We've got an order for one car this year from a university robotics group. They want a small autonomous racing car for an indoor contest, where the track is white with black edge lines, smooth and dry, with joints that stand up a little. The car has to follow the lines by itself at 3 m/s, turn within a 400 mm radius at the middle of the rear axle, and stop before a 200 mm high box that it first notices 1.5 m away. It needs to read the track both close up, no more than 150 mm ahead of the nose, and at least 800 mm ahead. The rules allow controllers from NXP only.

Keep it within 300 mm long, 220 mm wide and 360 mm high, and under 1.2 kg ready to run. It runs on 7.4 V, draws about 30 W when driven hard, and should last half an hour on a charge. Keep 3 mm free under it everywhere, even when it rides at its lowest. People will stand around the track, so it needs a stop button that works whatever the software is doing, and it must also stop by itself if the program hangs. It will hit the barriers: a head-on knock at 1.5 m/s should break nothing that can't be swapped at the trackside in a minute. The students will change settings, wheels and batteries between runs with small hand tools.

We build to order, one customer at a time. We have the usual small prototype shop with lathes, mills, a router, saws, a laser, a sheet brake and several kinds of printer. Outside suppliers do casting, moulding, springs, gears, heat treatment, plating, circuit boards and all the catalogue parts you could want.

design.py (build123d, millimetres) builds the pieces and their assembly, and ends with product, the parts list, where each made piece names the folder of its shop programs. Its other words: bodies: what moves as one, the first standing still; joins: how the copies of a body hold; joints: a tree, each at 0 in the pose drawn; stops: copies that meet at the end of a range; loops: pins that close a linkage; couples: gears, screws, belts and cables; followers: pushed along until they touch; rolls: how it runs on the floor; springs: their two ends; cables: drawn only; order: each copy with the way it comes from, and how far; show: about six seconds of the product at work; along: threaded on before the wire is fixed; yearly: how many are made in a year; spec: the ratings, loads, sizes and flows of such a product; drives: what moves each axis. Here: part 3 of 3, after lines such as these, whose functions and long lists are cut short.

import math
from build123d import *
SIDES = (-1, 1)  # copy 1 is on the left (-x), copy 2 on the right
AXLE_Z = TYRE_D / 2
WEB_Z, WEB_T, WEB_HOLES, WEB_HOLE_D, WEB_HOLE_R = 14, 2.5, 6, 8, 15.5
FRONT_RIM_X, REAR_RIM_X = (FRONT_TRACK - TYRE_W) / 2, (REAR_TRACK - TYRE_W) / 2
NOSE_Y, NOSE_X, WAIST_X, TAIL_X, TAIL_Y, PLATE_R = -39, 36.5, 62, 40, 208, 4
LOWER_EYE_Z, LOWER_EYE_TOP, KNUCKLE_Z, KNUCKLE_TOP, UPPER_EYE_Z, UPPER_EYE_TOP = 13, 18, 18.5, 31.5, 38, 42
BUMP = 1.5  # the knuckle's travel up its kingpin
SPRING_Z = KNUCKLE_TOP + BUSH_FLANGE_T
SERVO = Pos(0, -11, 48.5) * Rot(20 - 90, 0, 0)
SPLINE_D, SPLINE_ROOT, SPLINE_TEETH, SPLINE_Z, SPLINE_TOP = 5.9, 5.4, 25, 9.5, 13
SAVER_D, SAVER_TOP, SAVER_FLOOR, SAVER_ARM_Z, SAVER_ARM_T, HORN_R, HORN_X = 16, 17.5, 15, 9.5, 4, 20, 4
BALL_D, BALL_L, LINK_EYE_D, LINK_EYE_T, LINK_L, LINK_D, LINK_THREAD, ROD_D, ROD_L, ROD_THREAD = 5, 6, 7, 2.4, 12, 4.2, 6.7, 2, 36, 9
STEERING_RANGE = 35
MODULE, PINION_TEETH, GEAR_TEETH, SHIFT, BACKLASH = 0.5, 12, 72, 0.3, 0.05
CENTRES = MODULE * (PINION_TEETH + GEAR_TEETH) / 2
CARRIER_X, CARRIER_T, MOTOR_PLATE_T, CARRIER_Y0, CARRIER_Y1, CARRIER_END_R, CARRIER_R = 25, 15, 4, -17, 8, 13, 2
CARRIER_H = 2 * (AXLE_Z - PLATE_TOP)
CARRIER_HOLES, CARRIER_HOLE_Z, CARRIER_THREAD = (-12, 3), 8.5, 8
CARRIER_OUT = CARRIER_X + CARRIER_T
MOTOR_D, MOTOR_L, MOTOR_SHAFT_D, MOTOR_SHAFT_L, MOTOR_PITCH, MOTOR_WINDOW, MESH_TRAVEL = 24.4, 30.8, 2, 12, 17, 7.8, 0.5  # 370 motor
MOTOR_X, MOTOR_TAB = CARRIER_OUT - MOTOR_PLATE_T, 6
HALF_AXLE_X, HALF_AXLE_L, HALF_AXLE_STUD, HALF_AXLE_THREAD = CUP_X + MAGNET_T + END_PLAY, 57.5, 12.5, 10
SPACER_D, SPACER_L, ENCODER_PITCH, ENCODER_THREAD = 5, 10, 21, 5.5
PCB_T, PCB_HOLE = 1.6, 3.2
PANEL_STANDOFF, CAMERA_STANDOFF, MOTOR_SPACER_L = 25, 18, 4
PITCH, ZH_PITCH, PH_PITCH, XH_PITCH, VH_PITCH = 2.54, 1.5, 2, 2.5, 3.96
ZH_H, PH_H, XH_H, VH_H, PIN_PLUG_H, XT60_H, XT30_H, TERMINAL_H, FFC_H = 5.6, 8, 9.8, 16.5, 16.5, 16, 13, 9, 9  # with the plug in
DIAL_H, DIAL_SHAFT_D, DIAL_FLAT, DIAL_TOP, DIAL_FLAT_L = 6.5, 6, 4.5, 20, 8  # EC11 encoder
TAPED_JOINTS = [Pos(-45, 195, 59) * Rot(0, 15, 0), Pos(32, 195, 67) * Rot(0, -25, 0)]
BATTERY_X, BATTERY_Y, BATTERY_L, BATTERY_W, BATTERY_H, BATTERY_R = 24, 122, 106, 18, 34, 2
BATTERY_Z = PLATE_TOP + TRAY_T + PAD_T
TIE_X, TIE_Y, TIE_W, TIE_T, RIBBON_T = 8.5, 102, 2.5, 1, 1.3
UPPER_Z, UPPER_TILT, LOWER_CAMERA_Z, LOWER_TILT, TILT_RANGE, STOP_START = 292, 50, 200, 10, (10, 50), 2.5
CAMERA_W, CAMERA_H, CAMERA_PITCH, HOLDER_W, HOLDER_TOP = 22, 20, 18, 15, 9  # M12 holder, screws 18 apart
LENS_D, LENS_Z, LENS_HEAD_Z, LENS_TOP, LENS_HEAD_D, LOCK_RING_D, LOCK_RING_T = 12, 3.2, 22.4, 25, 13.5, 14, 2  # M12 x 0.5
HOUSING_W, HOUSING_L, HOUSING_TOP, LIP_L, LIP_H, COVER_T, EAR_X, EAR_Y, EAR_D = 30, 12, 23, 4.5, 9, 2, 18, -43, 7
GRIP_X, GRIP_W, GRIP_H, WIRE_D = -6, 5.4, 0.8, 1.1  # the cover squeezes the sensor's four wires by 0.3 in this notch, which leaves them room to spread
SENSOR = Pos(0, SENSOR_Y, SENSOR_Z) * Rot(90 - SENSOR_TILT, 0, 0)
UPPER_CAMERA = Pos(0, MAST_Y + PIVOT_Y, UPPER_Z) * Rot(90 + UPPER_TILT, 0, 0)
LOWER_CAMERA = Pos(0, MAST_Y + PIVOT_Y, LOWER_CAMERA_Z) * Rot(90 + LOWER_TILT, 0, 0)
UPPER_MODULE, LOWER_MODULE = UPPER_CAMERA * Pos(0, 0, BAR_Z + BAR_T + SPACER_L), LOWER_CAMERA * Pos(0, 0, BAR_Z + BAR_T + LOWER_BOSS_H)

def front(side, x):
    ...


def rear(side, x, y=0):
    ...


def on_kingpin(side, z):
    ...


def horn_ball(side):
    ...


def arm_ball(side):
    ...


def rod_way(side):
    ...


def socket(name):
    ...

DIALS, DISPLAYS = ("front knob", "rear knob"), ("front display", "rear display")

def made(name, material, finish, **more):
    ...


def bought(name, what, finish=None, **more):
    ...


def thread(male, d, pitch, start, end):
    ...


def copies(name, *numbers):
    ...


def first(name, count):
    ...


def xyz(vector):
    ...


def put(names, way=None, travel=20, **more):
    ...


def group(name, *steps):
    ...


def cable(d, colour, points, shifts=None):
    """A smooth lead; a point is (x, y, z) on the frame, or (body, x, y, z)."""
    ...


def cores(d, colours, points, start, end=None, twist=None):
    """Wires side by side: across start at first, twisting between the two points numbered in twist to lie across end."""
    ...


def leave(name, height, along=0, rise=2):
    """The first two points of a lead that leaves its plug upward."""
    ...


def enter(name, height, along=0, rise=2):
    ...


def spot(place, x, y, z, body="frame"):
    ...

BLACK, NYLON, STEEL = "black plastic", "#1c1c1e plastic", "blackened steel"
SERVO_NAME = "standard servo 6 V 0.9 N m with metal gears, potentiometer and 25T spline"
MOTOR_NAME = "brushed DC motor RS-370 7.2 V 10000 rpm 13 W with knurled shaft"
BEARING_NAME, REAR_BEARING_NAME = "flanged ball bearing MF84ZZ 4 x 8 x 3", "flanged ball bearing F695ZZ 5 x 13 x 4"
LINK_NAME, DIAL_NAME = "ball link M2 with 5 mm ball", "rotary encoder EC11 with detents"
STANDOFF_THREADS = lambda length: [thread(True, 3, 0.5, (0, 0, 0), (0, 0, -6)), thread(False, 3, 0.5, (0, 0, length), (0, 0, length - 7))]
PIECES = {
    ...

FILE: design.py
    **made("Rear rim", "PA12", "#9ccb6a plastic"),
    **made("Tyre", "silicone", "#a3cbb0 rubber"),
    **made("Servo bracket", "PA12", "#2a2a2c plastic"),
    **made("Tie rod", "stainless steel 303", "stainless steel", threads=[thread(True, 2, 0.4, (0, 0, 0), (0, 0, ROD_THREAD)), thread(True, 2, 0.4, (0, 0, ROD_L), (0, 0, ROD_L - ROD_THREAD))]),
    **made("Axle carrier", "aluminium 6061-T6", "black anodised"),
    **made("Half axle", "alloy steel 42CrMo4", STEEL, threads=[thread(True, 4, 0.7, (0, 0, HALF_AXLE_L), (0, 0, HALF_AXLE_L - HALF_AXLE_THREAD))]),
    **made("Magnet cup", "aluminium 6061-T6", "aluminium"),
    **made("Spur gear", "acetal (POM)", BLACK),
    **made("Pinion", "brass C360", "brass"),
    **made("Hexagon hub", "aluminium 6061-T6", "aluminium"),
    **made("Deck", "PETG", BLACK),
    **made("Deck post", "aluminium 6061-T6", "aluminium"),
    **made("Motor board post", "aluminium 6061-T6", "aluminium"),
    **made("Battery tray", "PA12", NYLON),
    **made("Battery pad", "rubber CR", "black rubber"),
    **{k: v for name in ("Power", "Vehicle", "Camera", "Panel") for k, v in made(f"{name} board", "FR4", BLACK).items()},
    **made("Motor board", "FR4", "#17594a plastic"),
    **made("Knob", "PETG", BLACK),
    **made("Stop cap", "PA12", "#b3202a plastic"),
    **made("Mast", "aluminium 6061-T6", "black anodised"),
    **made("Mast foot", "PA12", NYLON),
    **made("Collar", "PA12", "#2a2a2c plastic"),
    **made("Upper bracket", "PA12", NYLON),
    **made("Lower bracket", "PA12", NYLON),
    **made("Lens sleeve", "PETG", "white plastic", flexible=True),
    **made("Nose bracket", "PA12", NYLON),
    **made("Sensor housing", "PA12", "#303032 plastic"),
    **made("Sensor cover", "PETG", "#3a3a3c plastic"),
    **bought("Servo case", SERVO_NAME, BLACK, grams=50),
    **bought("Servo output", SERVO_NAME, "brass", grams=2.5, threads=[thread(False, 3, 0.5, (0, 0, SPLINE_TOP), (0, 0, SPLINE_TOP - 6))]),
    **bought("Servo saver", "servo saver 25T with its C spring", BLACK, grams=4,
             threads=[thread(False, 2, 0.4, (s * HORN_X, HORN_R, SAVER_ARM_Z + SAVER_ARM_T), (s * HORN_X, HORN_R, SAVER_ARM_Z)) for s in SIDES]),
    **bought("Link eye", LINK_NAME, BLACK, material="PA6", grams=0.3, threads=[thread(False, 2, 0.4, (LINK_L, 0, 0), (LINK_L - LINK_THREAD, 0, 0))]),
    **bought("Link ball", LINK_NAME, "nickel", material="brass C360", grams=0.4),
    **bought("Bearing outer ring", BEARING_NAME, "steel", grams=0.45),
    **bought("Bearing inner ring", BEARING_NAME, "steel", grams=0.2),
    **bought("Rear bearing outer ring", REAR_BEARING_NAME, "steel", grams=2.1),
    **bought("Rear bearing inner ring", REAR_BEARING_NAME, "steel", grams=0.7),
    # Its screws reach 2 into the can, which is as far as the armature allows
    **bought("Motor can", MOTOR_NAME, "zinc steel", grams=36, threads=[thread(False, 3, 0.5, (s * MOTOR_PITCH / 2, 0, 0), (s * MOTOR_PITCH / 2, 0, -3)) for s in SIDES]),
    **bought("Motor rotor", MOTOR_NAME, "steel", grams=15),
    **bought("Magnet", "diametral magnet 6 x 2.5", "nickel", grams=0.5),
    **bought("Encoder", "magnetic encoder module AS5600 3.3 V", "#17594a plastic", grams=2),
    **bought("Camera", "line-scan camera module TSL1401 3.3 V with M12 holder", BLACK, grams=5,
             threads=[thread(False, 12, 0.5, (0, 0, HOLDER_TOP), (0, 0, PCB_T + 1))] + [thread(False, 2, 0.4, (s * CAMERA_PITCH / 2, 0, 0), (s * CAMERA_PITCH / 2, 0, HOLDER_TOP - 1)) for s in SIDES]),
    **bought("Lens", "board lens M12 x 0.5, 6 mm", BLACK, grams=4, threads=[thread(True, 12, 0.5, (0, 0, LENS_Z), (0, 0, LENS_HEAD_Z))]),
    **bought("Lock ring", "lock ring M12 x 0.5 for board lenses", BLACK, grams=0.2, threads=[thread(False, 12, 0.5, (0, 0, 0), (0, 0, LOCK_RING_T))]),
    **bought("Range sensor", "time-of-flight sensor module VL53L1X 3.3 V", "#3b2d5c plastic", grams=1.5),
    # The link between its VUSB and VIN pads is cut before it is plugged in, so its USB socket carries data only
    **bought("Vision module", "Teensy 4.1 controller module 5 V 0.5 W on two socket strips", "#4d7a5c plastic", grams=12),
    **bought("Display", "OLED display module 0.96 inch 3.3 V", "#1f2940 plastic", grams=4),
    **bought("Dial body", DIAL_NAME, BLACK, grams=3),
    **bought("Dial shaft", DIAL_NAME, "aluminium", grams=1.5),
    **bought("Stop switch", "miniature push-button switch, momentary, snap-acting changeover contact, board pins, 3 mm plunger", BLACK, grams=3),
    # A pack that cuts itself off when flat or hot
    **bought("Battery", "lithium polymer battery 2S 7.4 V 2200 mAh with protection board and thermistor", "#7a1520 plastic", grams=122),
    **bought("Strap", "hook-and-loop strap 10 x 150", BLACK, material="fabric", grams=1.5),
    **bought("Cable tie", "cable tie 2.5 x 100, cut short", BLACK, material="PA6", grams=0.15),
    **bought("Battery plug", "XT60 connector pair", "#f2b233 plastic", grams=7),
    **bought("Feed plug", "XT30 connector pair", "#e08a2b plastic", grams=2),
    **bought("Motor terminal", "screw terminal block, 2 ways at 5 mm", "#177a8c plastic", grams=2),
    # Each family and number of ways serves one lead only, and a lead with the same plug at both ends is wired straight
    **bought("Two-way plug", "JST PH connector pair, 2 ways", "white plastic", grams=0.3),
    **bought("Three-way plug", "JST PH connector pair, 3 ways", "#c9c9c4 plastic", grams=0.4),
    **bought("Four-way plug", "JST PH connector pair, 4 ways", "white plastic", grams=0.5),
    **bought("Five-way plug", "JST PH connector pair, 5 ways", "#c9c9c4 plastic", grams=0.6),
    **bought("Enable plug", "JST ZH connector pair, 2 ways", "white plastic", grams=0.15),
    **bought("Range plug", "JST ZH connector pair, 4 ways", "white plastic", grams=0.25),
    **bought("Encoder plug", "JST ZH connector pair, 6 ways", "#c9c9c4 plastic", grams=0.35),
    **bought("Supply plug", "JST XH connector pair, 2 ways", "#27458c plastic", grams=0.6),
    **bought("Panel plug", "JST XH connector pair, 3 ways, blue", "#27458c plastic", grams=1),
    **bought("Rail plug", "JST VH connector pair with latch, 3 ways, red", "#c8402a plastic", grams=2),
    **bought("Link plug", "JST XH connector pair, 4 ways, blue", "#1d3a5c plastic", grams=1),
    **bought("Servo plug", "servo connector pair, 3 ways at 2.54 mm", "#8c7a24 plastic", grams=0.7),
    **bought("Camera plug", "Molex SL connector pair, keyed and latched, 5 ways at 2.54 mm", BLACK, grams=1.5),
    **bought("Flat cable socket", "upright FFC connector, 5 ways at 1 mm", "#27458c plastic", grams=0.6),
    **bought("Stacking header", "board-to-board connector pair, 14 ways at 2.54 mm, 18 high", BLACK, grams=3),
    **bought("Taped joint", "in-line cable connector wrapped in polyimide tape", "#c9b84a plastic", grams=1),
    **bought("Shear pin", "wooden toothpick 2 x 76", "beech", material="beech", grams=0.2),
    **bought("Long standoff", "nylon standoff M3 x 25, male and female", BLACK, material="PA6", grams=0.8, threads=STANDOFF_THREADS(PANEL_STANDOFF)),
    **bought("Short standoff", "nylon standoff M3 x 18, male and female", BLACK, material="PA6", grams=0.6, threads=STANDOFF_THREADS(CAMERA_STANDOFF)),
    **bought("Encoder spacer", "nylon spacer 5 x 2.2 x 10", "white plastic", material="PA6", grams=0.2),
    **bought("Camera spacer", "nylon spacer 5 x 2.2 x 10", "white plastic", material="PA6", grams=0.2),
    **bought("Drive pin", "spring pin ISO 8752 1.5 x 12", STEEL, grams=0.1),
    **bought("Hinge clip", "DIN6799 1.5", STEEL),
    **bought("Knob screw", "ISO4026 M3x5", STEEL),
    **bought("Carrier dowel", "ISO2338 2x6"),
    **bought("Wheel washer", "ISO7089 M4"),
    **bought("Kingpin clip", "DIN6799 2.3", STEEL),
    **bought("Axle clip", "DIN6799 3.2", STEEL),
    **bought("Wheel shim", "aluminium spacer 6 x 4.1 x 1.5", "aluminium", material="aluminium 6061-T6", grams=0.1),
    **bought("Front wheel nut", "ISO10511 M4"),
    **bought("Rear wheel nut", "ISO10511 M4"),
    **bought("Pivot nut", "ISO10511 M3", STEEL),
    **bought("Link nut", "ISO4032 M2"),
    **bought("Rod nut", "ISO4032 M2", STEEL),
    **bought("Pinch nut", "ISO4032 M2.5", STEEL),
    **{f"{name} insert": {"bought": "INSERT M3x5"} for name in ("Arm", "Bracket", "Deck", "Boss", "Foot", "Nose", "Tray", "Knob")},
    **{name: {"bought": size, "finish": STEEL} for name, size in {
        "Arm screw": "ISO10642 M3x8", "Bracket screw": "ISO10642 M3x8", "Foot screw": "ISO10642 M3x8", "Nose screw": "ISO10642 M3x8", "Tray screw": "ISO10642 M3x8",
        "Carrier screw": "ISO10642 M3x10", "Deck screw": "ISO10642 M3x12", "Servo screw": "TAPPING 2.9x9.5", "Cover screw": "TAPPING 2.2x6.5",
        "Saver screw": "ISO7380 M3x6", "Vehicle board screw": "ISO7380 M3x6", "Camera board screw": "ISO7380 M3x8", "Panel screw": "ISO7380 M3x8",
        "Motor board screw": "ISO7380 M3x12", "Inner link screw": "ISO4762 M2x10", "Outer link screw": "ISO4762 M2x12", "Motor screw": "ISO4762 M3x6",
        "Encoder screw": "ISO4762 M2x16", "Pinch screw": "ISO4762 M2.5x10", "Pivot bolt": "ISO4762 M3x14",
        "Upper camera screw": "ISO4762 M2x20", "Lower camera screw": "ISO4762 M2x12"}.items()},
}

PIECES["Axle carrier"]["threads"] = (
    [thread(False, 2, 0.4, (s * ENCODER_PITCH / 2, 0, 0), (s * ENCODER_PITCH / 2, 0, ENCODER_THREAD)) for s in SIDES]
    + [thread(False, 3, 0.5, (s * CARRIER_H / 2, y, CARRIER_HOLE_Z), (s * (CARRIER_H / 2 - CARRIER_THREAD), y, CARRIER_HOLE_Z)) for s in SIDES for y in CARRIER_HOLES])

X, Y, Z = Vector(1, 0, 0), Vector(0, 1, 0), Vector(0, 0, 1)
SHAFT = Plane(SERVO).z_dir
HANDS = [(1, -1, "left"), (2, 1, "right")]  # number of the copy, side, name
HEADS = [(1, "upper", UPPER_CAMERA, UPPER_TILT), (2, "lower", LOWER_CAMERA, LOWER_TILT)]

# What is soldered to each board
FITTED = {
    "Power board-1": ["Supply plug-1", "Rail plug-1"],
    "Vehicle board-1": ["Link plug-1", "Stacking header-1"],
    "Camera board-1": ["Two-way plug-1", "Five-way plug-2", "Panel plug-1", "Rail plug-2", "Servo plug-1", "Camera plug-1", "Flat cable socket-1", "Vision module-1"],
    "Panel board-1": ["Three-way plug-1", "Four-way plug-2", *first("Display", 2), "Stop switch-1", "Dial body-1", "Dial body-2"],
    "Motor board-1": ["Battery plug-1", "Feed plug-1", "Four-way plug-1", "Five-way plug-1", "Enable plug-1", "Range plug-1", "Encoder plug-1", *first("Motor terminal", 2)],
}
INSERTS = {
    "Left lower arm-1": copies("Arm insert", 1, 2), "Right lower arm-1": copies("Arm insert", 3, 4), "Servo bracket-1": first("Bracket insert", 2),
    "Deck-1": first("Deck insert", 4) + first("Boss insert", 12), "Mast foot-1": first("Foot insert", 4), "Nose bracket-1": first("Nose insert", 2),
    "Battery tray-1": first("Tray insert", 2), "Knob-1": ["Knob insert-1"], "Knob-2": ["Knob insert-2"],
}

# The upper arms are hinged, but their kingpins' clips hold them, so they count with the frame
BODIES, JOINS, JOINTS = {"frame": ["Chassis plate-1"]}, [], []
BODIES["horn"] = ["Servo output-1", "Servo saver-1", "Saver screw-1", *copies("Link ball", 1, 3), *first("Inner link screw", 2)]
JOINTS.append({"name": "steering", "type": "hinge", "on": "frame", "moves": "horn", "at": xyz((SERVO * Pos(0, 0, SPLINE_Z / 2)).position), "axis": xyz(SHAFT), "range": [-STEERING_RANGE, STEERING_RANGE]})
for n, s, hand in HANDS:
    knuckle, pair = f"{hand.title()} knuckle-1", (2 * n - 1, 2 * n)
    BODIES |= {
        f"{hand} knuckle": [knuckle, f"Kingpin bush-{n}", f"Stub axle-{n}", f"Bearing spacer-{n}", f"Axle clip-{n}", f"Wheel shim-{n}", f"Front wheel nut-{n}", *copies("Bearing inner ring", *pair), f"Link ball-{2 * n}", f"Outer link screw-{n}", f"Link nut-{n}"],
        f"{hand} tie rod": [f"Tie rod-{n}", *copies("Link eye", 2 * n - 1, 2 * n), *copies("Rod nut", 2 * n - 1, 2 * n)],
        f"{hand} front wheel": [f"Front rim-{n}", f"Tyre-{n}", *copies("Bearing outer ring", *pair)],
        f"{hand} rear wheel": [f"{name}-{n}" for name in ("Half axle", "Magnet cup", "Magnet", "Spur gear", "Hexagon hub", "Rear rim", "Wheel washer", "Rear wheel nut")]
        + [f"Tyre-{n + 2}", *copies("Drive pin", 2 * n - 1, 2 * n), *copies("Rear bearing inner ring", *pair)],
        f"{hand} rotor": [f"Motor rotor-{n}", f"Pinion-{n}"],
    }
    JOINTS += [
        {"name": f"{hand} kingpin", "type": "turn-slide", "on": "frame", "moves": f"{hand} knuckle", "at": xyz(on_kingpin(s, AXLE_Z).position), "axis": xyz(Z), "range": [0, BUMP]},
        {"name": f"{hand} link", "type": "ball", "on": "horn", "moves": f"{hand} tie rod", "at": xyz(horn_ball(s).position), "axis": xyz(rod_way(s))},
        {"name": f"{hand} front wheel", "type": "hinge", "on": f"{hand} knuckle", "moves": f"{hand} front wheel", "at": xyz(front(s, FRONT_RIM_X + WEB_Z).position), "axis": xyz(X)},
        {"name": f"{hand} rear wheel", "type": "hinge", "on": "frame", "moves": f"{hand} rear wheel", "at": xyz(rear(s, CARRIER_OUT).position), "axis": xyz(X)},
        {"name": f"{hand} rotor", "type": "hinge", "on": "frame", "moves": f"{hand} rotor", "at": xyz(rear(s, MOTOR_X, CENTRES).position), "axis": xyz(X)},
    ]
    JOINS += [
        *[[clip, f"Hinge pin-{n}", "snap"] for clip in copies("Hinge clip", 2 * n - 1, 2 * n)],
        *[[dowel, f"Axle carrier-{n}", "press"] for dowel in copies("Carrier dowel", 2 * n - 1, 2 * n)],
        [f"Kingpin bush-{n}", knuckle, "press"], [f"Stub axle-{n}", knuckle, "press"], [f"Axle clip-{n}", f"Stub axle-{n}", "snap"],
        *[[clip, f"Kingpin-{n}", "snap"] for clip in copies("Kingpin clip", 2 * n - 1, 2 * n)],
        [f"Tyre-{n}", f"Front rim-{n}", "press"], [f"Tyre-{n + 2}", f"Rear rim-{n}", "press"],  # stretched over the rim by hand
        *[[race, f"Front rim-{n}", "press"] for race in copies("Bearing outer ring", *pair)],
        *[[race, f"Axle carrier-{n}", "press"] for race in copies("Rear bearing outer ring", *pair)],
        [f"Magnet cup-{n}", f"Half axle-{n}", "glue"], [f"Magnet-{n}", f"Magnet cup-{n}", "glue"], [f"Pinion-{n}", f"Motor rotor-{n}", "press"],
        *[[drive_pin, f"Half axle-{n}", "press"] for drive_pin in copies("Drive pin", 2 * n - 1, 2 * n)],
        [f"Collar-{n}", "Mast-1", "clamp"],
        [f"Strap-{n}", "Battery-1", "tie"],  # closed by its hooks and loops
    ]
for n, name, place, tilt in HEADS:
    BODIES[f"{name} camera"] = [f"{name.title()} bracket-1", f"Camera-{n}", f"Lens-{n}", f"Lock ring-{n}", f"Pivot bolt-{n}", f"Pivot nut-{n}", *first(f"{name.title()} camera screw", 2)]
    JOINTS.append({"name": f"{name} tilt", "type": "hinge", "on": "frame", "moves": f"{name} camera", "at": xyz(place.position), "axis": xyz(X),
                   "range": [end - tilt for end in TILT_RANGE], "holds_by": [f"{name.title()} bracket-1", f"Collar-{n}"]})
BODIES["upper camera"] += ["Lens sleeve-1", *first("Camera spacer", 2)]
for n, name in enumerate(DIALS, 1):
    BODIES[name] = [f"Dial shaft-{n}", f"Knob-{n}", f"Knob insert-{n}", f"Knob screw-{n}"]
    JOINTS.append({"name": name, "type": "hinge", "on": "frame", "moves": name, "at": xyz((socket(name) * Pos(0, 0, DIAL_H)).position), "axis": xyz(Z)})
# A connector is drawn mated, as one piece: only its socket is soldered, the stacking header has a half on each board, and the Teensy is plugged into its strips
JOINS += [[part, board, "solder"] for board, parts in FITTED.items() for part in parts]
JOINS += [[part, piece, "press"] for piece, parts in INSERTS.items() for part in parts]  # knurled, and melted in with a soldering iron
# Screws in metal threads, and the plain nuts, are locked with a medium threadlocker that no join lists
JOINS += [["Mast foot-1", "Mast-1", "clamp"], ["Cable tie-1", "Mast-1", "tie"], ["Lens sleeve-1", "Lens-1", "clamp"]]
JOINS += [["Battery pad-1", "Battery tray-1", "glue"]]  # self-adhesive
JOINS += [["Stop cap-1", "Stop switch-1", "press"]]
# The pin is pushed in by hand. It shears at about 100 N, which spares the nose in knocks up to 0.9 m/s; the car has no bumper for more
JOINS += [["Shear pin-1", part, "press"] for part in ("Nose bracket-1", "Sensor housing-1")]


def bearing(number, name="Bearing"):
    return [f"{name} outer ring-{number}", f"{name} inner ring-{number}"]


def front_corner(n, s, hand):
    lower_arm, out = f"{hand.title()} lower arm-1", X * s
    return [
        group(f"{hand} knuckle", put(f"{hand.title()} knuckle-1"), put(f"Kingpin bush-{n}", Z, 16), put(f"Stub axle-{n}", out, 16), put(f"Axle clip-{n}", Z, 8), put(f"Kingpin spring-{n}", Z, 8)),
        group(f"{hand} corner", put(lower_arm), put(INSERTS[lower_arm], -Z, 7), put(f"{hand.title()} upper arm-1", Z), put(f"Hinge pin-{n}", -Y, 35),
              put(copies("Hinge clip", 2 * n - 1, 2 * n), Z, 6),
              put(f"@{hand} knuckle", out), put(f"Kingpin-{n}", Z, 32),
              put(copies("Kingpin clip", 2 * n - 1, 2 * n), out, 8)),
        put(f"@{hand} corner", Z, 40), put(copies("Arm screw", 2 * n - 1, 2 * n), -Z, 10),
    ]


def rear_corner(n, s, hand):
    out, pair = X * s, (2 * n - 1, 2 * n)
    return [
        group(f"{hand} cup", put(f"Magnet cup-{n}"), put(f"Magnet-{n}", -out, 5)),
        group(f"{hand} motor", put([f"Motor can-{n}", f"Motor rotor-{n}"]), put(f"Pinion-{n}", out, 7)),
        group(f"{hand} drive", put(f"Axle carrier-{n}"), put(copies("Carrier dowel", *pair), -Z, 6),
              put(bearing(pair[0], "Rear bearing"), -out, 6), put(bearing(pair[1], "Rear bearing"), out, 6), put(f"Half axle-{n}", -out, 60),
              put(f"Spur gear-{n}", out, 40), put(f"Drive pin-{pair[0]}", -Y, 25), put(f"Drive pin-{pair[1]}", -Y, 14), put(f"Hexagon hub-{n}", out, 22),
              put(f"@{hand} cup", -out, 8), put(f"@{hand} motor", Y, 30), put(copies("Motor screw", *pair), out, 8),
              put(copies("Encoder spacer", *pair), -out, 12), put(f"Encoder-{n}", -out, 12), put(copies("Encoder screw", *pair), -out, 18)),
        put(f"@{hand} drive", Z, 40), put(copies("Carrier screw", *pair), -Z, 12),
    ]


def wheels(n, s, hand):
    out = X * s
    return [
        group(f"{hand} front wheel", put(f"Front rim-{n}"), put(f"Tyre-{n}", out, 35), put(bearing(2 * n - 1), -out, 8), put(f"Bearing spacer-{n}", out, 30), put(bearing(2 * n), out, 20)),
        put(f"@{hand} front wheel", out, 30), put(f"Wheel shim-{n}", out, 20), put(f"Front wheel nut-{n}", out, 20),
        group(f"{hand} rear wheel", put(f"Rear rim-{n}"), put(f"Tyre-{n + 2}", out, 35)),
        put(f"@{hand} rear wheel", out, 30), put(f"Wheel washer-{n}", out, 20), put(f"Rear wheel nut-{n}", out, 20),
    ]


def tie_rod_steps(n, s, hand):
    inner, outer = [[f"Link eye-{k}", f"Link ball-{k}"] for k in (2 * n - 1, 2 * n)]
    return [
        group(f"{hand} tie rod", put(f"Tie rod-{n}"), put(f"Rod nut-{2 * n - 1}", -rod_way(s), 10), put(f"Rod nut-{2 * n}", rod_way(s), 10),
              put(inner, -rod_way(s), 8), put(outer, rod_way(s), 8)),
        put(f"@{hand} tie rod", SHAFT, 25), put(f"Inner link screw-{n}", SHAFT, 12), put(f"Outer link screw-{n}", Z, 14), put(f"Link nut-{n}", -Z, 4),
    ]


def board_steps(board, *more):
    parts = [part for part in FITTED[board] if not part.startswith("Dial")]
    return [group(board[:-2].lower(), put(board), put(parts, Z), *more), put(f"@{board[:-2].lower()}", Z, 40)]


UPPER_SIGHT, LOWER_SIGHT = Plane(UPPER_CAMERA).z_dir, Plane(LOWER_CAMERA).z_dir
ORDER = [
    put("Chassis plate-1"),
    *[step for hand in HANDS for step in front_corner(*hand)],
    group("nose bracket", put("Nose bracket-1"), put(INSERTS["Nose bracket-1"], -Z, 7)),
    put("@nose bracket", Z, 15), put(first("Nose screw", 2), -Z, 10),
    group("servo", put("Servo bracket-1"), put(INSERTS["Servo bracket-1"], -Z, 7), put(["Servo case-1", "Servo output-1"], -SHAFT, 20),
          put(first("Servo screw", 4), -SHAFT, 30), put("Servo saver-1", SHAFT, 10), put("Saver screw-1", SHAFT, 10)),
    put("@servo", Z, 50), put(first("Bracket screw", 2), -Z, 10),
    *[step for hand in HANDS for step in tie_rod_steps(*hand)],
    *[step for hand in HANDS for step in rear_corner(*hand)],
    group("tray", put("Battery tray-1"), put(INSERTS["Battery tray-1"], -Z, 7), put("Battery pad-1", Z, 22)),
    put("@tray", Z), put(first("Tray screw", 2), -Z, 10),
    group("deck", put("Deck-1"), put(INSERTS["Deck-1"], Z, 7)),
    put(first("Deck post", 4), Z), put("@deck", Z), put(first("Deck screw", 4), -Z, 14),
    *board_steps("Power board-1"), *board_steps("Vehicle board-1"),
    put(first("Vehicle board screw", 2), Z, 8), put(first("Long standoff", 4) + first("Short standoff", 6), Z, 8),
    group("upper lens", put("Lens-1"), put("Lens sleeve-1", -UPPER_SIGHT), put("Lock ring-1", -UPPER_SIGHT, 10)),
    group("lower lens", put("Lens-2"), put("Lock ring-2", -LOWER_SIGHT, 10)),
    group("upper camera", put("Upper bracket-1"), put(first("Camera spacer", 2), UPPER_SIGHT), put("Camera-1", UPPER_SIGHT), put(first("Upper camera screw", 2), -UPPER_SIGHT, 22),
          put("@upper lens", UPPER_SIGHT)),
    group("lower camera", put("Lower bracket-1"), put("Camera-2", LOWER_SIGHT), put(first("Lower camera screw", 2), -LOWER_SIGHT, 14),
          put("@lower lens", LOWER_SIGHT)),
    group("mast", put("Mast foot-1"), put(INSERTS["Mast foot-1"], -Z, 7), put("Mast-1", Z, 28), put("Pinch screw-3", Y, 14), put("Pinch nut-3", -Y, 6),
          put("Collar-2", Z, 130), put("Collar-1", Z, 40), put(first("Pinch screw", 2), -X, 14), put(first("Pinch nut", 2), X, 6),
          put("@upper camera", UPPER_SIGHT, 15), put("@lower camera", LOWER_SIGHT, 15), put(first("Pivot bolt", 2), -X, 16), put(first("Pivot nut", 2), X, 8)),
    put("@mast", Z, 60), put(first("Foot screw", 4), -Z, 10),
    *board_steps("Camera board-1"), put(first("Camera board screw", 6), Z, 10),
    *board_steps("Panel board-1", put(["Dial body-1", "Dial shaft-1"], Z), put(["Dial body-2", "Dial shaft-2"], Z)), put(first("Panel screw", 4), Z, 10), put("Stop cap-1", Z),
    *[step for n in (1, 2) for step in (group(f"knob {n}", put(f"Knob-{n}"), put(f"Knob insert-{n}", Y, 7)), put(f"@knob {n}", Z, 14), put(f"Knob screw-{n}", Y, 7))],
    put(first("Motor board post", 4), Z), *board_steps("Motor board-1"), put(first("Motor board screw", 4), Z, 14),
    group("sensor", put("Sensor housing-1"), put("Range sensor-1", Plane(SENSOR).y_dir, 14), put("Sensor cover-1", Z, 5), put(first("Cover screw", 2), Z, 8)),
    put("@sensor", -Y, 15), put("Shear pin-1", -X, 70),
    *[step for hand in HANDS for step in wheels(*hand)],
    put("Battery-1", Z, 45), put(first("Strap", 2), in_place="threaded"), put("Cable tie-1", in_place="tied"),
    put(first("Taped joint", 2), in_place="tied"),  # plugged together and taped; they hang on the encoders' leads
]

RED, ORANGE, GREY, DARK = "#b3202a", "#e2552d", "#9a9a96", "#141414"
BATTERY_TOP = BATTERY_Z + BATTERY_H


def motor_leads(s, hand):
    """0.5 mm2 leads, red on each can's plus tab. The motors face opposite ways, so red goes to way 1 on the left and to way 2 on the right."""
    can, terminal = rear(s, MOTOR_X, CENTRES) * Rot(0, 0, 90 - s * 90), socket(f"{hand} motor")
    bows = {("left", RED): [(-4.5, 189, 41), (-10, 196, 47), (-17, 198, 52.5)], ("left", DARK): [(-4.5, 200, 41), (-12, 203, 47), (-22, 201, 52.5)],
            ("right", RED): [(4, 200, 43), (9, 202, 52), (17, 199, 55)], ("right", DARK): [(4.5, 189, 41), (11, 196, 45), (22, 201, 48.5)]}
    return [cable(1.6, colour, [spot(can, -MOTOR_TAB - 1, pole * MOTOR_TAB, -MOTOR_L - 2), *bows[hand, colour],
                                spot(terminal, s * pole * 2.5, -9, 3.2), spot(terminal, s * pole * 2.5, -2, 3.2)]) for pole, colour in ((1, RED), (-1, DARK))]


def encoder_leads(s, hand, rise, joint, loop):
    below = [spot(rear(s, CARRIER_X - SPACER_L), -s * 4, 4, -PCB_T - 1.5), (s * 11.9, 175, 38), (s * 15, 184, 44), (s * 30, 191, 44.5), *rise, spot(joint, 0, 0, -6.5), spot(joint, 0, 0, 0)]
    above = [spot(joint, 0, 0, 0), spot(joint, 0, 0, 6.5), *loop, *enter("encoders", ZH_H, s * 1.5 * ZH_PITCH)]
    return cores(0.8, [DARK] * 3, below, Y) + cores(0.6, [DARK, "#b08a5a", "#444444"], above, Y * 2 + X, Y + X * 2)


# Rails
#   7.4 V, 10 A fuse: battery > motor board (fuse, main switch) > both bridges, 3.3 A each, and through a 3 A fuse > power board, 2.3 A
#   5 V, 0.6 A: power board > camera board > vehicle board and panel; each board makes its own 3.3 V, 0.1 A
#   6 V, 2 A: power board > camera board (switched by ARMED) > servo
# Loads and inputs
#   Each motor: a full bridge on the motor board, by two leads from its terminal; it drives both ways, and brakes through its low sides. Each low side has a shunt, so the current is measured in drive and brake alike.
#     A comparator on each shunt opens all four transistors for 11 microseconds at 3.3 A, and after a stop at 1.4 A: 0.063 N m, which the tyres hold. The controller reads the shunts too, to cut off a stall
#   Servo: pulses from the camera board's LPC11C14, by its three-wire lead; that controller reads the servo's rail back, and reports its loss on the bus
#   Wheel encoders and range sensor: the motor board's LPC11C14, by three wires each into one plug, and by four wires
#   Cameras: the Teensy on the camera board, by a five-way ribbon each. It takes its 5 V through a diode, so a PC on its USB socket feeds no rail
#   CAN: panel (120 ohms) > motor board > camera board by grey ribbons, > vehicle board (120 ohms) by the stacking header. Each board has a TVS array on the bus, and the panel one more on its USB port
#   Stop: the stop button, by a contact that is closed at rest, clears a latch on the panel, which only the start button sets. Its ARMED line is one chain: panel > red lead > camera board > five-way grey ribbon > motor board.
#     Low, it brakes both motors and cuts the servo's 6 V, with no program in the way. A break anywhere brakes both motors, so the car never drives on with its steering cut. Both boards' controllers read it
#   Watchdog: the vehicle board pulses the blue enable line while the bus is alive and the Teensy's count of camera readings has moved in the last 50 ms; 90 ms without a pulse, a monostable on the motor board brakes both motors. The main switch cuts all rails
CABLES = [
    *cores(2.4, [RED, DARK], [(-25, 120, BATTERY_TOP), (-25.5, 120.5, 49.5), (-29, 131, 60), (-28, 146, 67), (-15, 156, 68), spot(socket("battery"), -12, 0, XT60_H - 2), spot(socket("battery"), -7.8, 0, XT60_H - 2)], -X, Y),
    *cores(1.5, [RED, DARK], [*leave("feed out", XT30_H), (1, 135, 71), (-14, 121, 62), (-25, 108, 48), (-35, 107, 42), *enter("feed in", XH_H, rise=3)], Y - X, Y),
    *cores(1.7, [RED, ORANGE, "#6b2418"], [*leave("rails out", VH_H, rise=0.5), (-43, 74, 42.7), (-36, 74, 45), (-18, 70, 58), (12, 57, 60), (42, 52, 62), (55, 55, 66), *enter("rails in", VH_H, rise=3)], Y, Y - X),
    *cores(1.1, [RED, "#6b2418"], [*leave("vehicle supply", PH_H), (78, 60, 55), (95, 62, 50), (101, 65, 42), (94, 66, 38), *enter("vehicle link", XH_H, -2.5)], Y),
    *cores(0.8, ["#2b5fa8", "#1f8a78"], [*leave("vehicle link", XH_H, 2.5), (96, 70, 38), (102, 75, 44), (96, 86, 49), (73, 106, 56), (54, 127, 62), (42, 142, 66), *enter("enable in", ZH_H)], Y + X, Y),
    *cores(1.1, [ORANGE, "#d8b64a"], [spot(SERVO, -1, -12, -26.5), spot(SERVO, -1.5, -14, -26.5), (-8, -42, 55), (-15, -32, 52), (-16.5, -12, 52), (-13, 7, 54), (0, 15, 55), (10, 23, 57), (13, 42, 62), (22, 54, 65), (40, 58, 66), *enter("servo", PIN_PLUG_H, -1.2)], Y, Y - X),
    cable(1.1, "#1f8a6a", [spot(SERVO, 1, -12, -26.5), spot(SERVO, 0.5, -15, -26.5), (-8, -42, 57), (-15, -32, 54), (-16.5, -12, 54), (-13, 7, 56), (0, 15, 57), (11, 22, 58), (26, 38, 62), (45, 54, 66), *enter("servo", PIN_PLUG_H, PITCH)]),
    *cores(WIRE_D, [RED, DARK, "white", "white"], [*[(GRIP_X, NOSE_Y + step, HOUSING_TOP - GRIP_H / 2) for step in (-4.5, -2, 0.5)], (-10, -36, 26), (-19, -38, 33), (-29, -35, 42),
                                                   (-36.5, -12, 52), (-32, 8, 58), (-23.5, 27, 62), (-25, 56, 66), (-17, 84, 66), (-8, 114, 67), (-8.5, 133, 66), *enter("range", ZH_H)], X, X + Z, (2, 3)),
    *cores(1.1, [RED, "#6b2418", RED], [*leave("panel supply", XH_H), (-32, 67, 59), (-37, 80, 63), (-43, 102, 65), *enter("panel in", PH_H)], X, X + Y),
    *cores(1, [GREY] * 4, [*leave("panel bus", PH_H), (-50, 91, 65), (-62, 90, 67), (-71, 105, 73), (-59, 124, 75), (-30, 133, 77), (9, 136, 76), (17.5, 138, 69), *enter("bus to panel", PH_H)], Y + Z, Y + Z * 0.5),
    *cores(1, [GREY] * 5, [*leave("bus to camera", PH_H), (27, 132, 71), (19, 115, 72), (25, 96, 68), (40, 92, 60), *enter("camera bus", PH_H)], X, X + Y),
    # The two ribbons that run from the cameras down to the deck; the upper one bows behind the mast, with slack for the whole tilt
    *cores(1, ["#b4b7c2"] * 5, [spot(LOWER_MODULE, 0, -CAMERA_H / 2, -1.2, "lower camera"), spot(LOWER_MODULE, 0, -CAMERA_H / 2 - 3, -1.2, "lower camera"), (-3, 88, 166), (-10, 77, 115), (-16, 64, 62), *enter("lower camera", FFC_H)], X),
    *cores(RIBBON_T, [DARK] * 5, [spot(UPPER_MODULE, 0, -CAMERA_H / 2, -1.2, "upper camera"), spot(UPPER_MODULE, 0, -CAMERA_H / 2 - 2, -1.5, "upper camera"), (4, 94, 264), (6, 103, 257), (7.5, 115, 244), (8.5, 112, 226),
                                  (TIE_X, TIE_Y, 211), (TIE_X, TIE_Y, 203), (11, 99, 176), (28, 84, 122), (45, 70, 72), *enter("upper camera", PIN_PLUG_H)], Y + X * 0.1, X, (7, 9)),
    *motor_leads(-1, "left"), *motor_leads(1, "right"),
    *encoder_leads(-1, "left", [(-41, 194, 48)], TAPED_JOINTS[0], [(-40, 195, 82), (-32, 194, 78), (-22, 190, 70), (-10, 185, 67)]),
    *encoder_leads(1, "right", [(44, 198, 46), (48, 197, 54), (42, 195, 58)], TAPED_JOINTS[1], [(22, 194, 77), (11, 189, 74)]),
]

product = {
    "name": "Autonomous model racing car",
    "yearly": 1,
    "pieces": PIECES,
    "bodies": BODIES,
    "joins": JOINS,
    "joints": JOINTS,
    "stops": [{"joint": f"{name} tilt", "at": end - tilt, "between": [f"{name.title()} bracket-1", f"Collar-{n}"]} for n, name, _, tilt in HEADS for end in TILT_RANGE]
    + [{"joint": f"{hand} kingpin.slide", "at": end, "between": [f"Kingpin bush-{n}", f"{hand.title()} {arm} arm-1"]}
       for n, _, hand in HANDS for end, arm in ((0, "lower"), (BUMP, "upper"))],
    "springs": [{"copy": f"Kingpin spring-{n}", "from": [f"{hand} knuckle", xyz(on_kingpin(s, SPRING_Z).position)], "to": ["frame", xyz(on_kingpin(s, UPPER_EYE_Z).position)]}
                for n, s, hand in HANDS],
    "followers": [{"joint": f"{hand} kingpin.slide", "between": [f"Kingpin bush-{n}", f"{hand.title()} lower arm-1"], "toward": -1} for n, _, hand in HANDS],
    "loops": [{"between": [f"{hand} tie rod", f"{hand} knuckle"], "type": "ball", "at": xyz(arm_ball(s).position), "axis": xyz(Z)} for _, s, hand in HANDS],
    "couples": [{"follows": f"{hand} rotor", "drive": f"{hand} rear wheel", "ratio": -GEAR_TEETH / PINION_TEETH, "between": [f"Pinion-{n}", f"Spur gear-{n}"]} for n, _, hand in HANDS],
    # Motor: 6.8 N mm an ampere through 6:1 at 90%; 1.7 A rated. Peak is the 3.3 A at which the tyre slips, and at which the bridge chops the current
    "drives": [{"joint": "steering", "by": ["Servo case-1", "Servo output-1"], "rated": 0.3, "peak": 0.9, "speed": 400}]
    + [{"joint": f"{hand} rear wheel", "by": [f"Motor can-{n}", f"Motor rotor-{n}"], "rated": 0.06, "peak": 0.12, "speed": 7500} for n, _, hand in HANDS],
    "rolls": {"along": xyz(-Y), "wheels": [[f"{hand} {end} wheel", f"Tyre-{n + k}"] for end, k in (("front", 0), ("rear", 2)) for n, _, hand in HANDS]},
    "cables": CABLES,
    "order": ORDER,
    "show": [
        {"move": {"upper tilt": -25, "lower tilt": 20, "front knob": 90}, "seconds": 0.8},
        {"move": {"upper tilt": 0, "lower tilt": 0, "rear knob": -90}, "seconds": 0.7},
        {"move": {"steering": STEERING_RANGE}, "seconds": 0.6},
        {"move": {"steering": -STEERING_RANGE}, "seconds": 0.9},
        {"move": {"steering": 0}, "seconds": 0.5},
        {"move": {"roll": 250}, "seconds": 2.5},
    ],
    "spec": {"grams": 1000, "size": [191, 264, 320], "volts": 7.4, "watts": 30, "run_hours": 0.5},
}
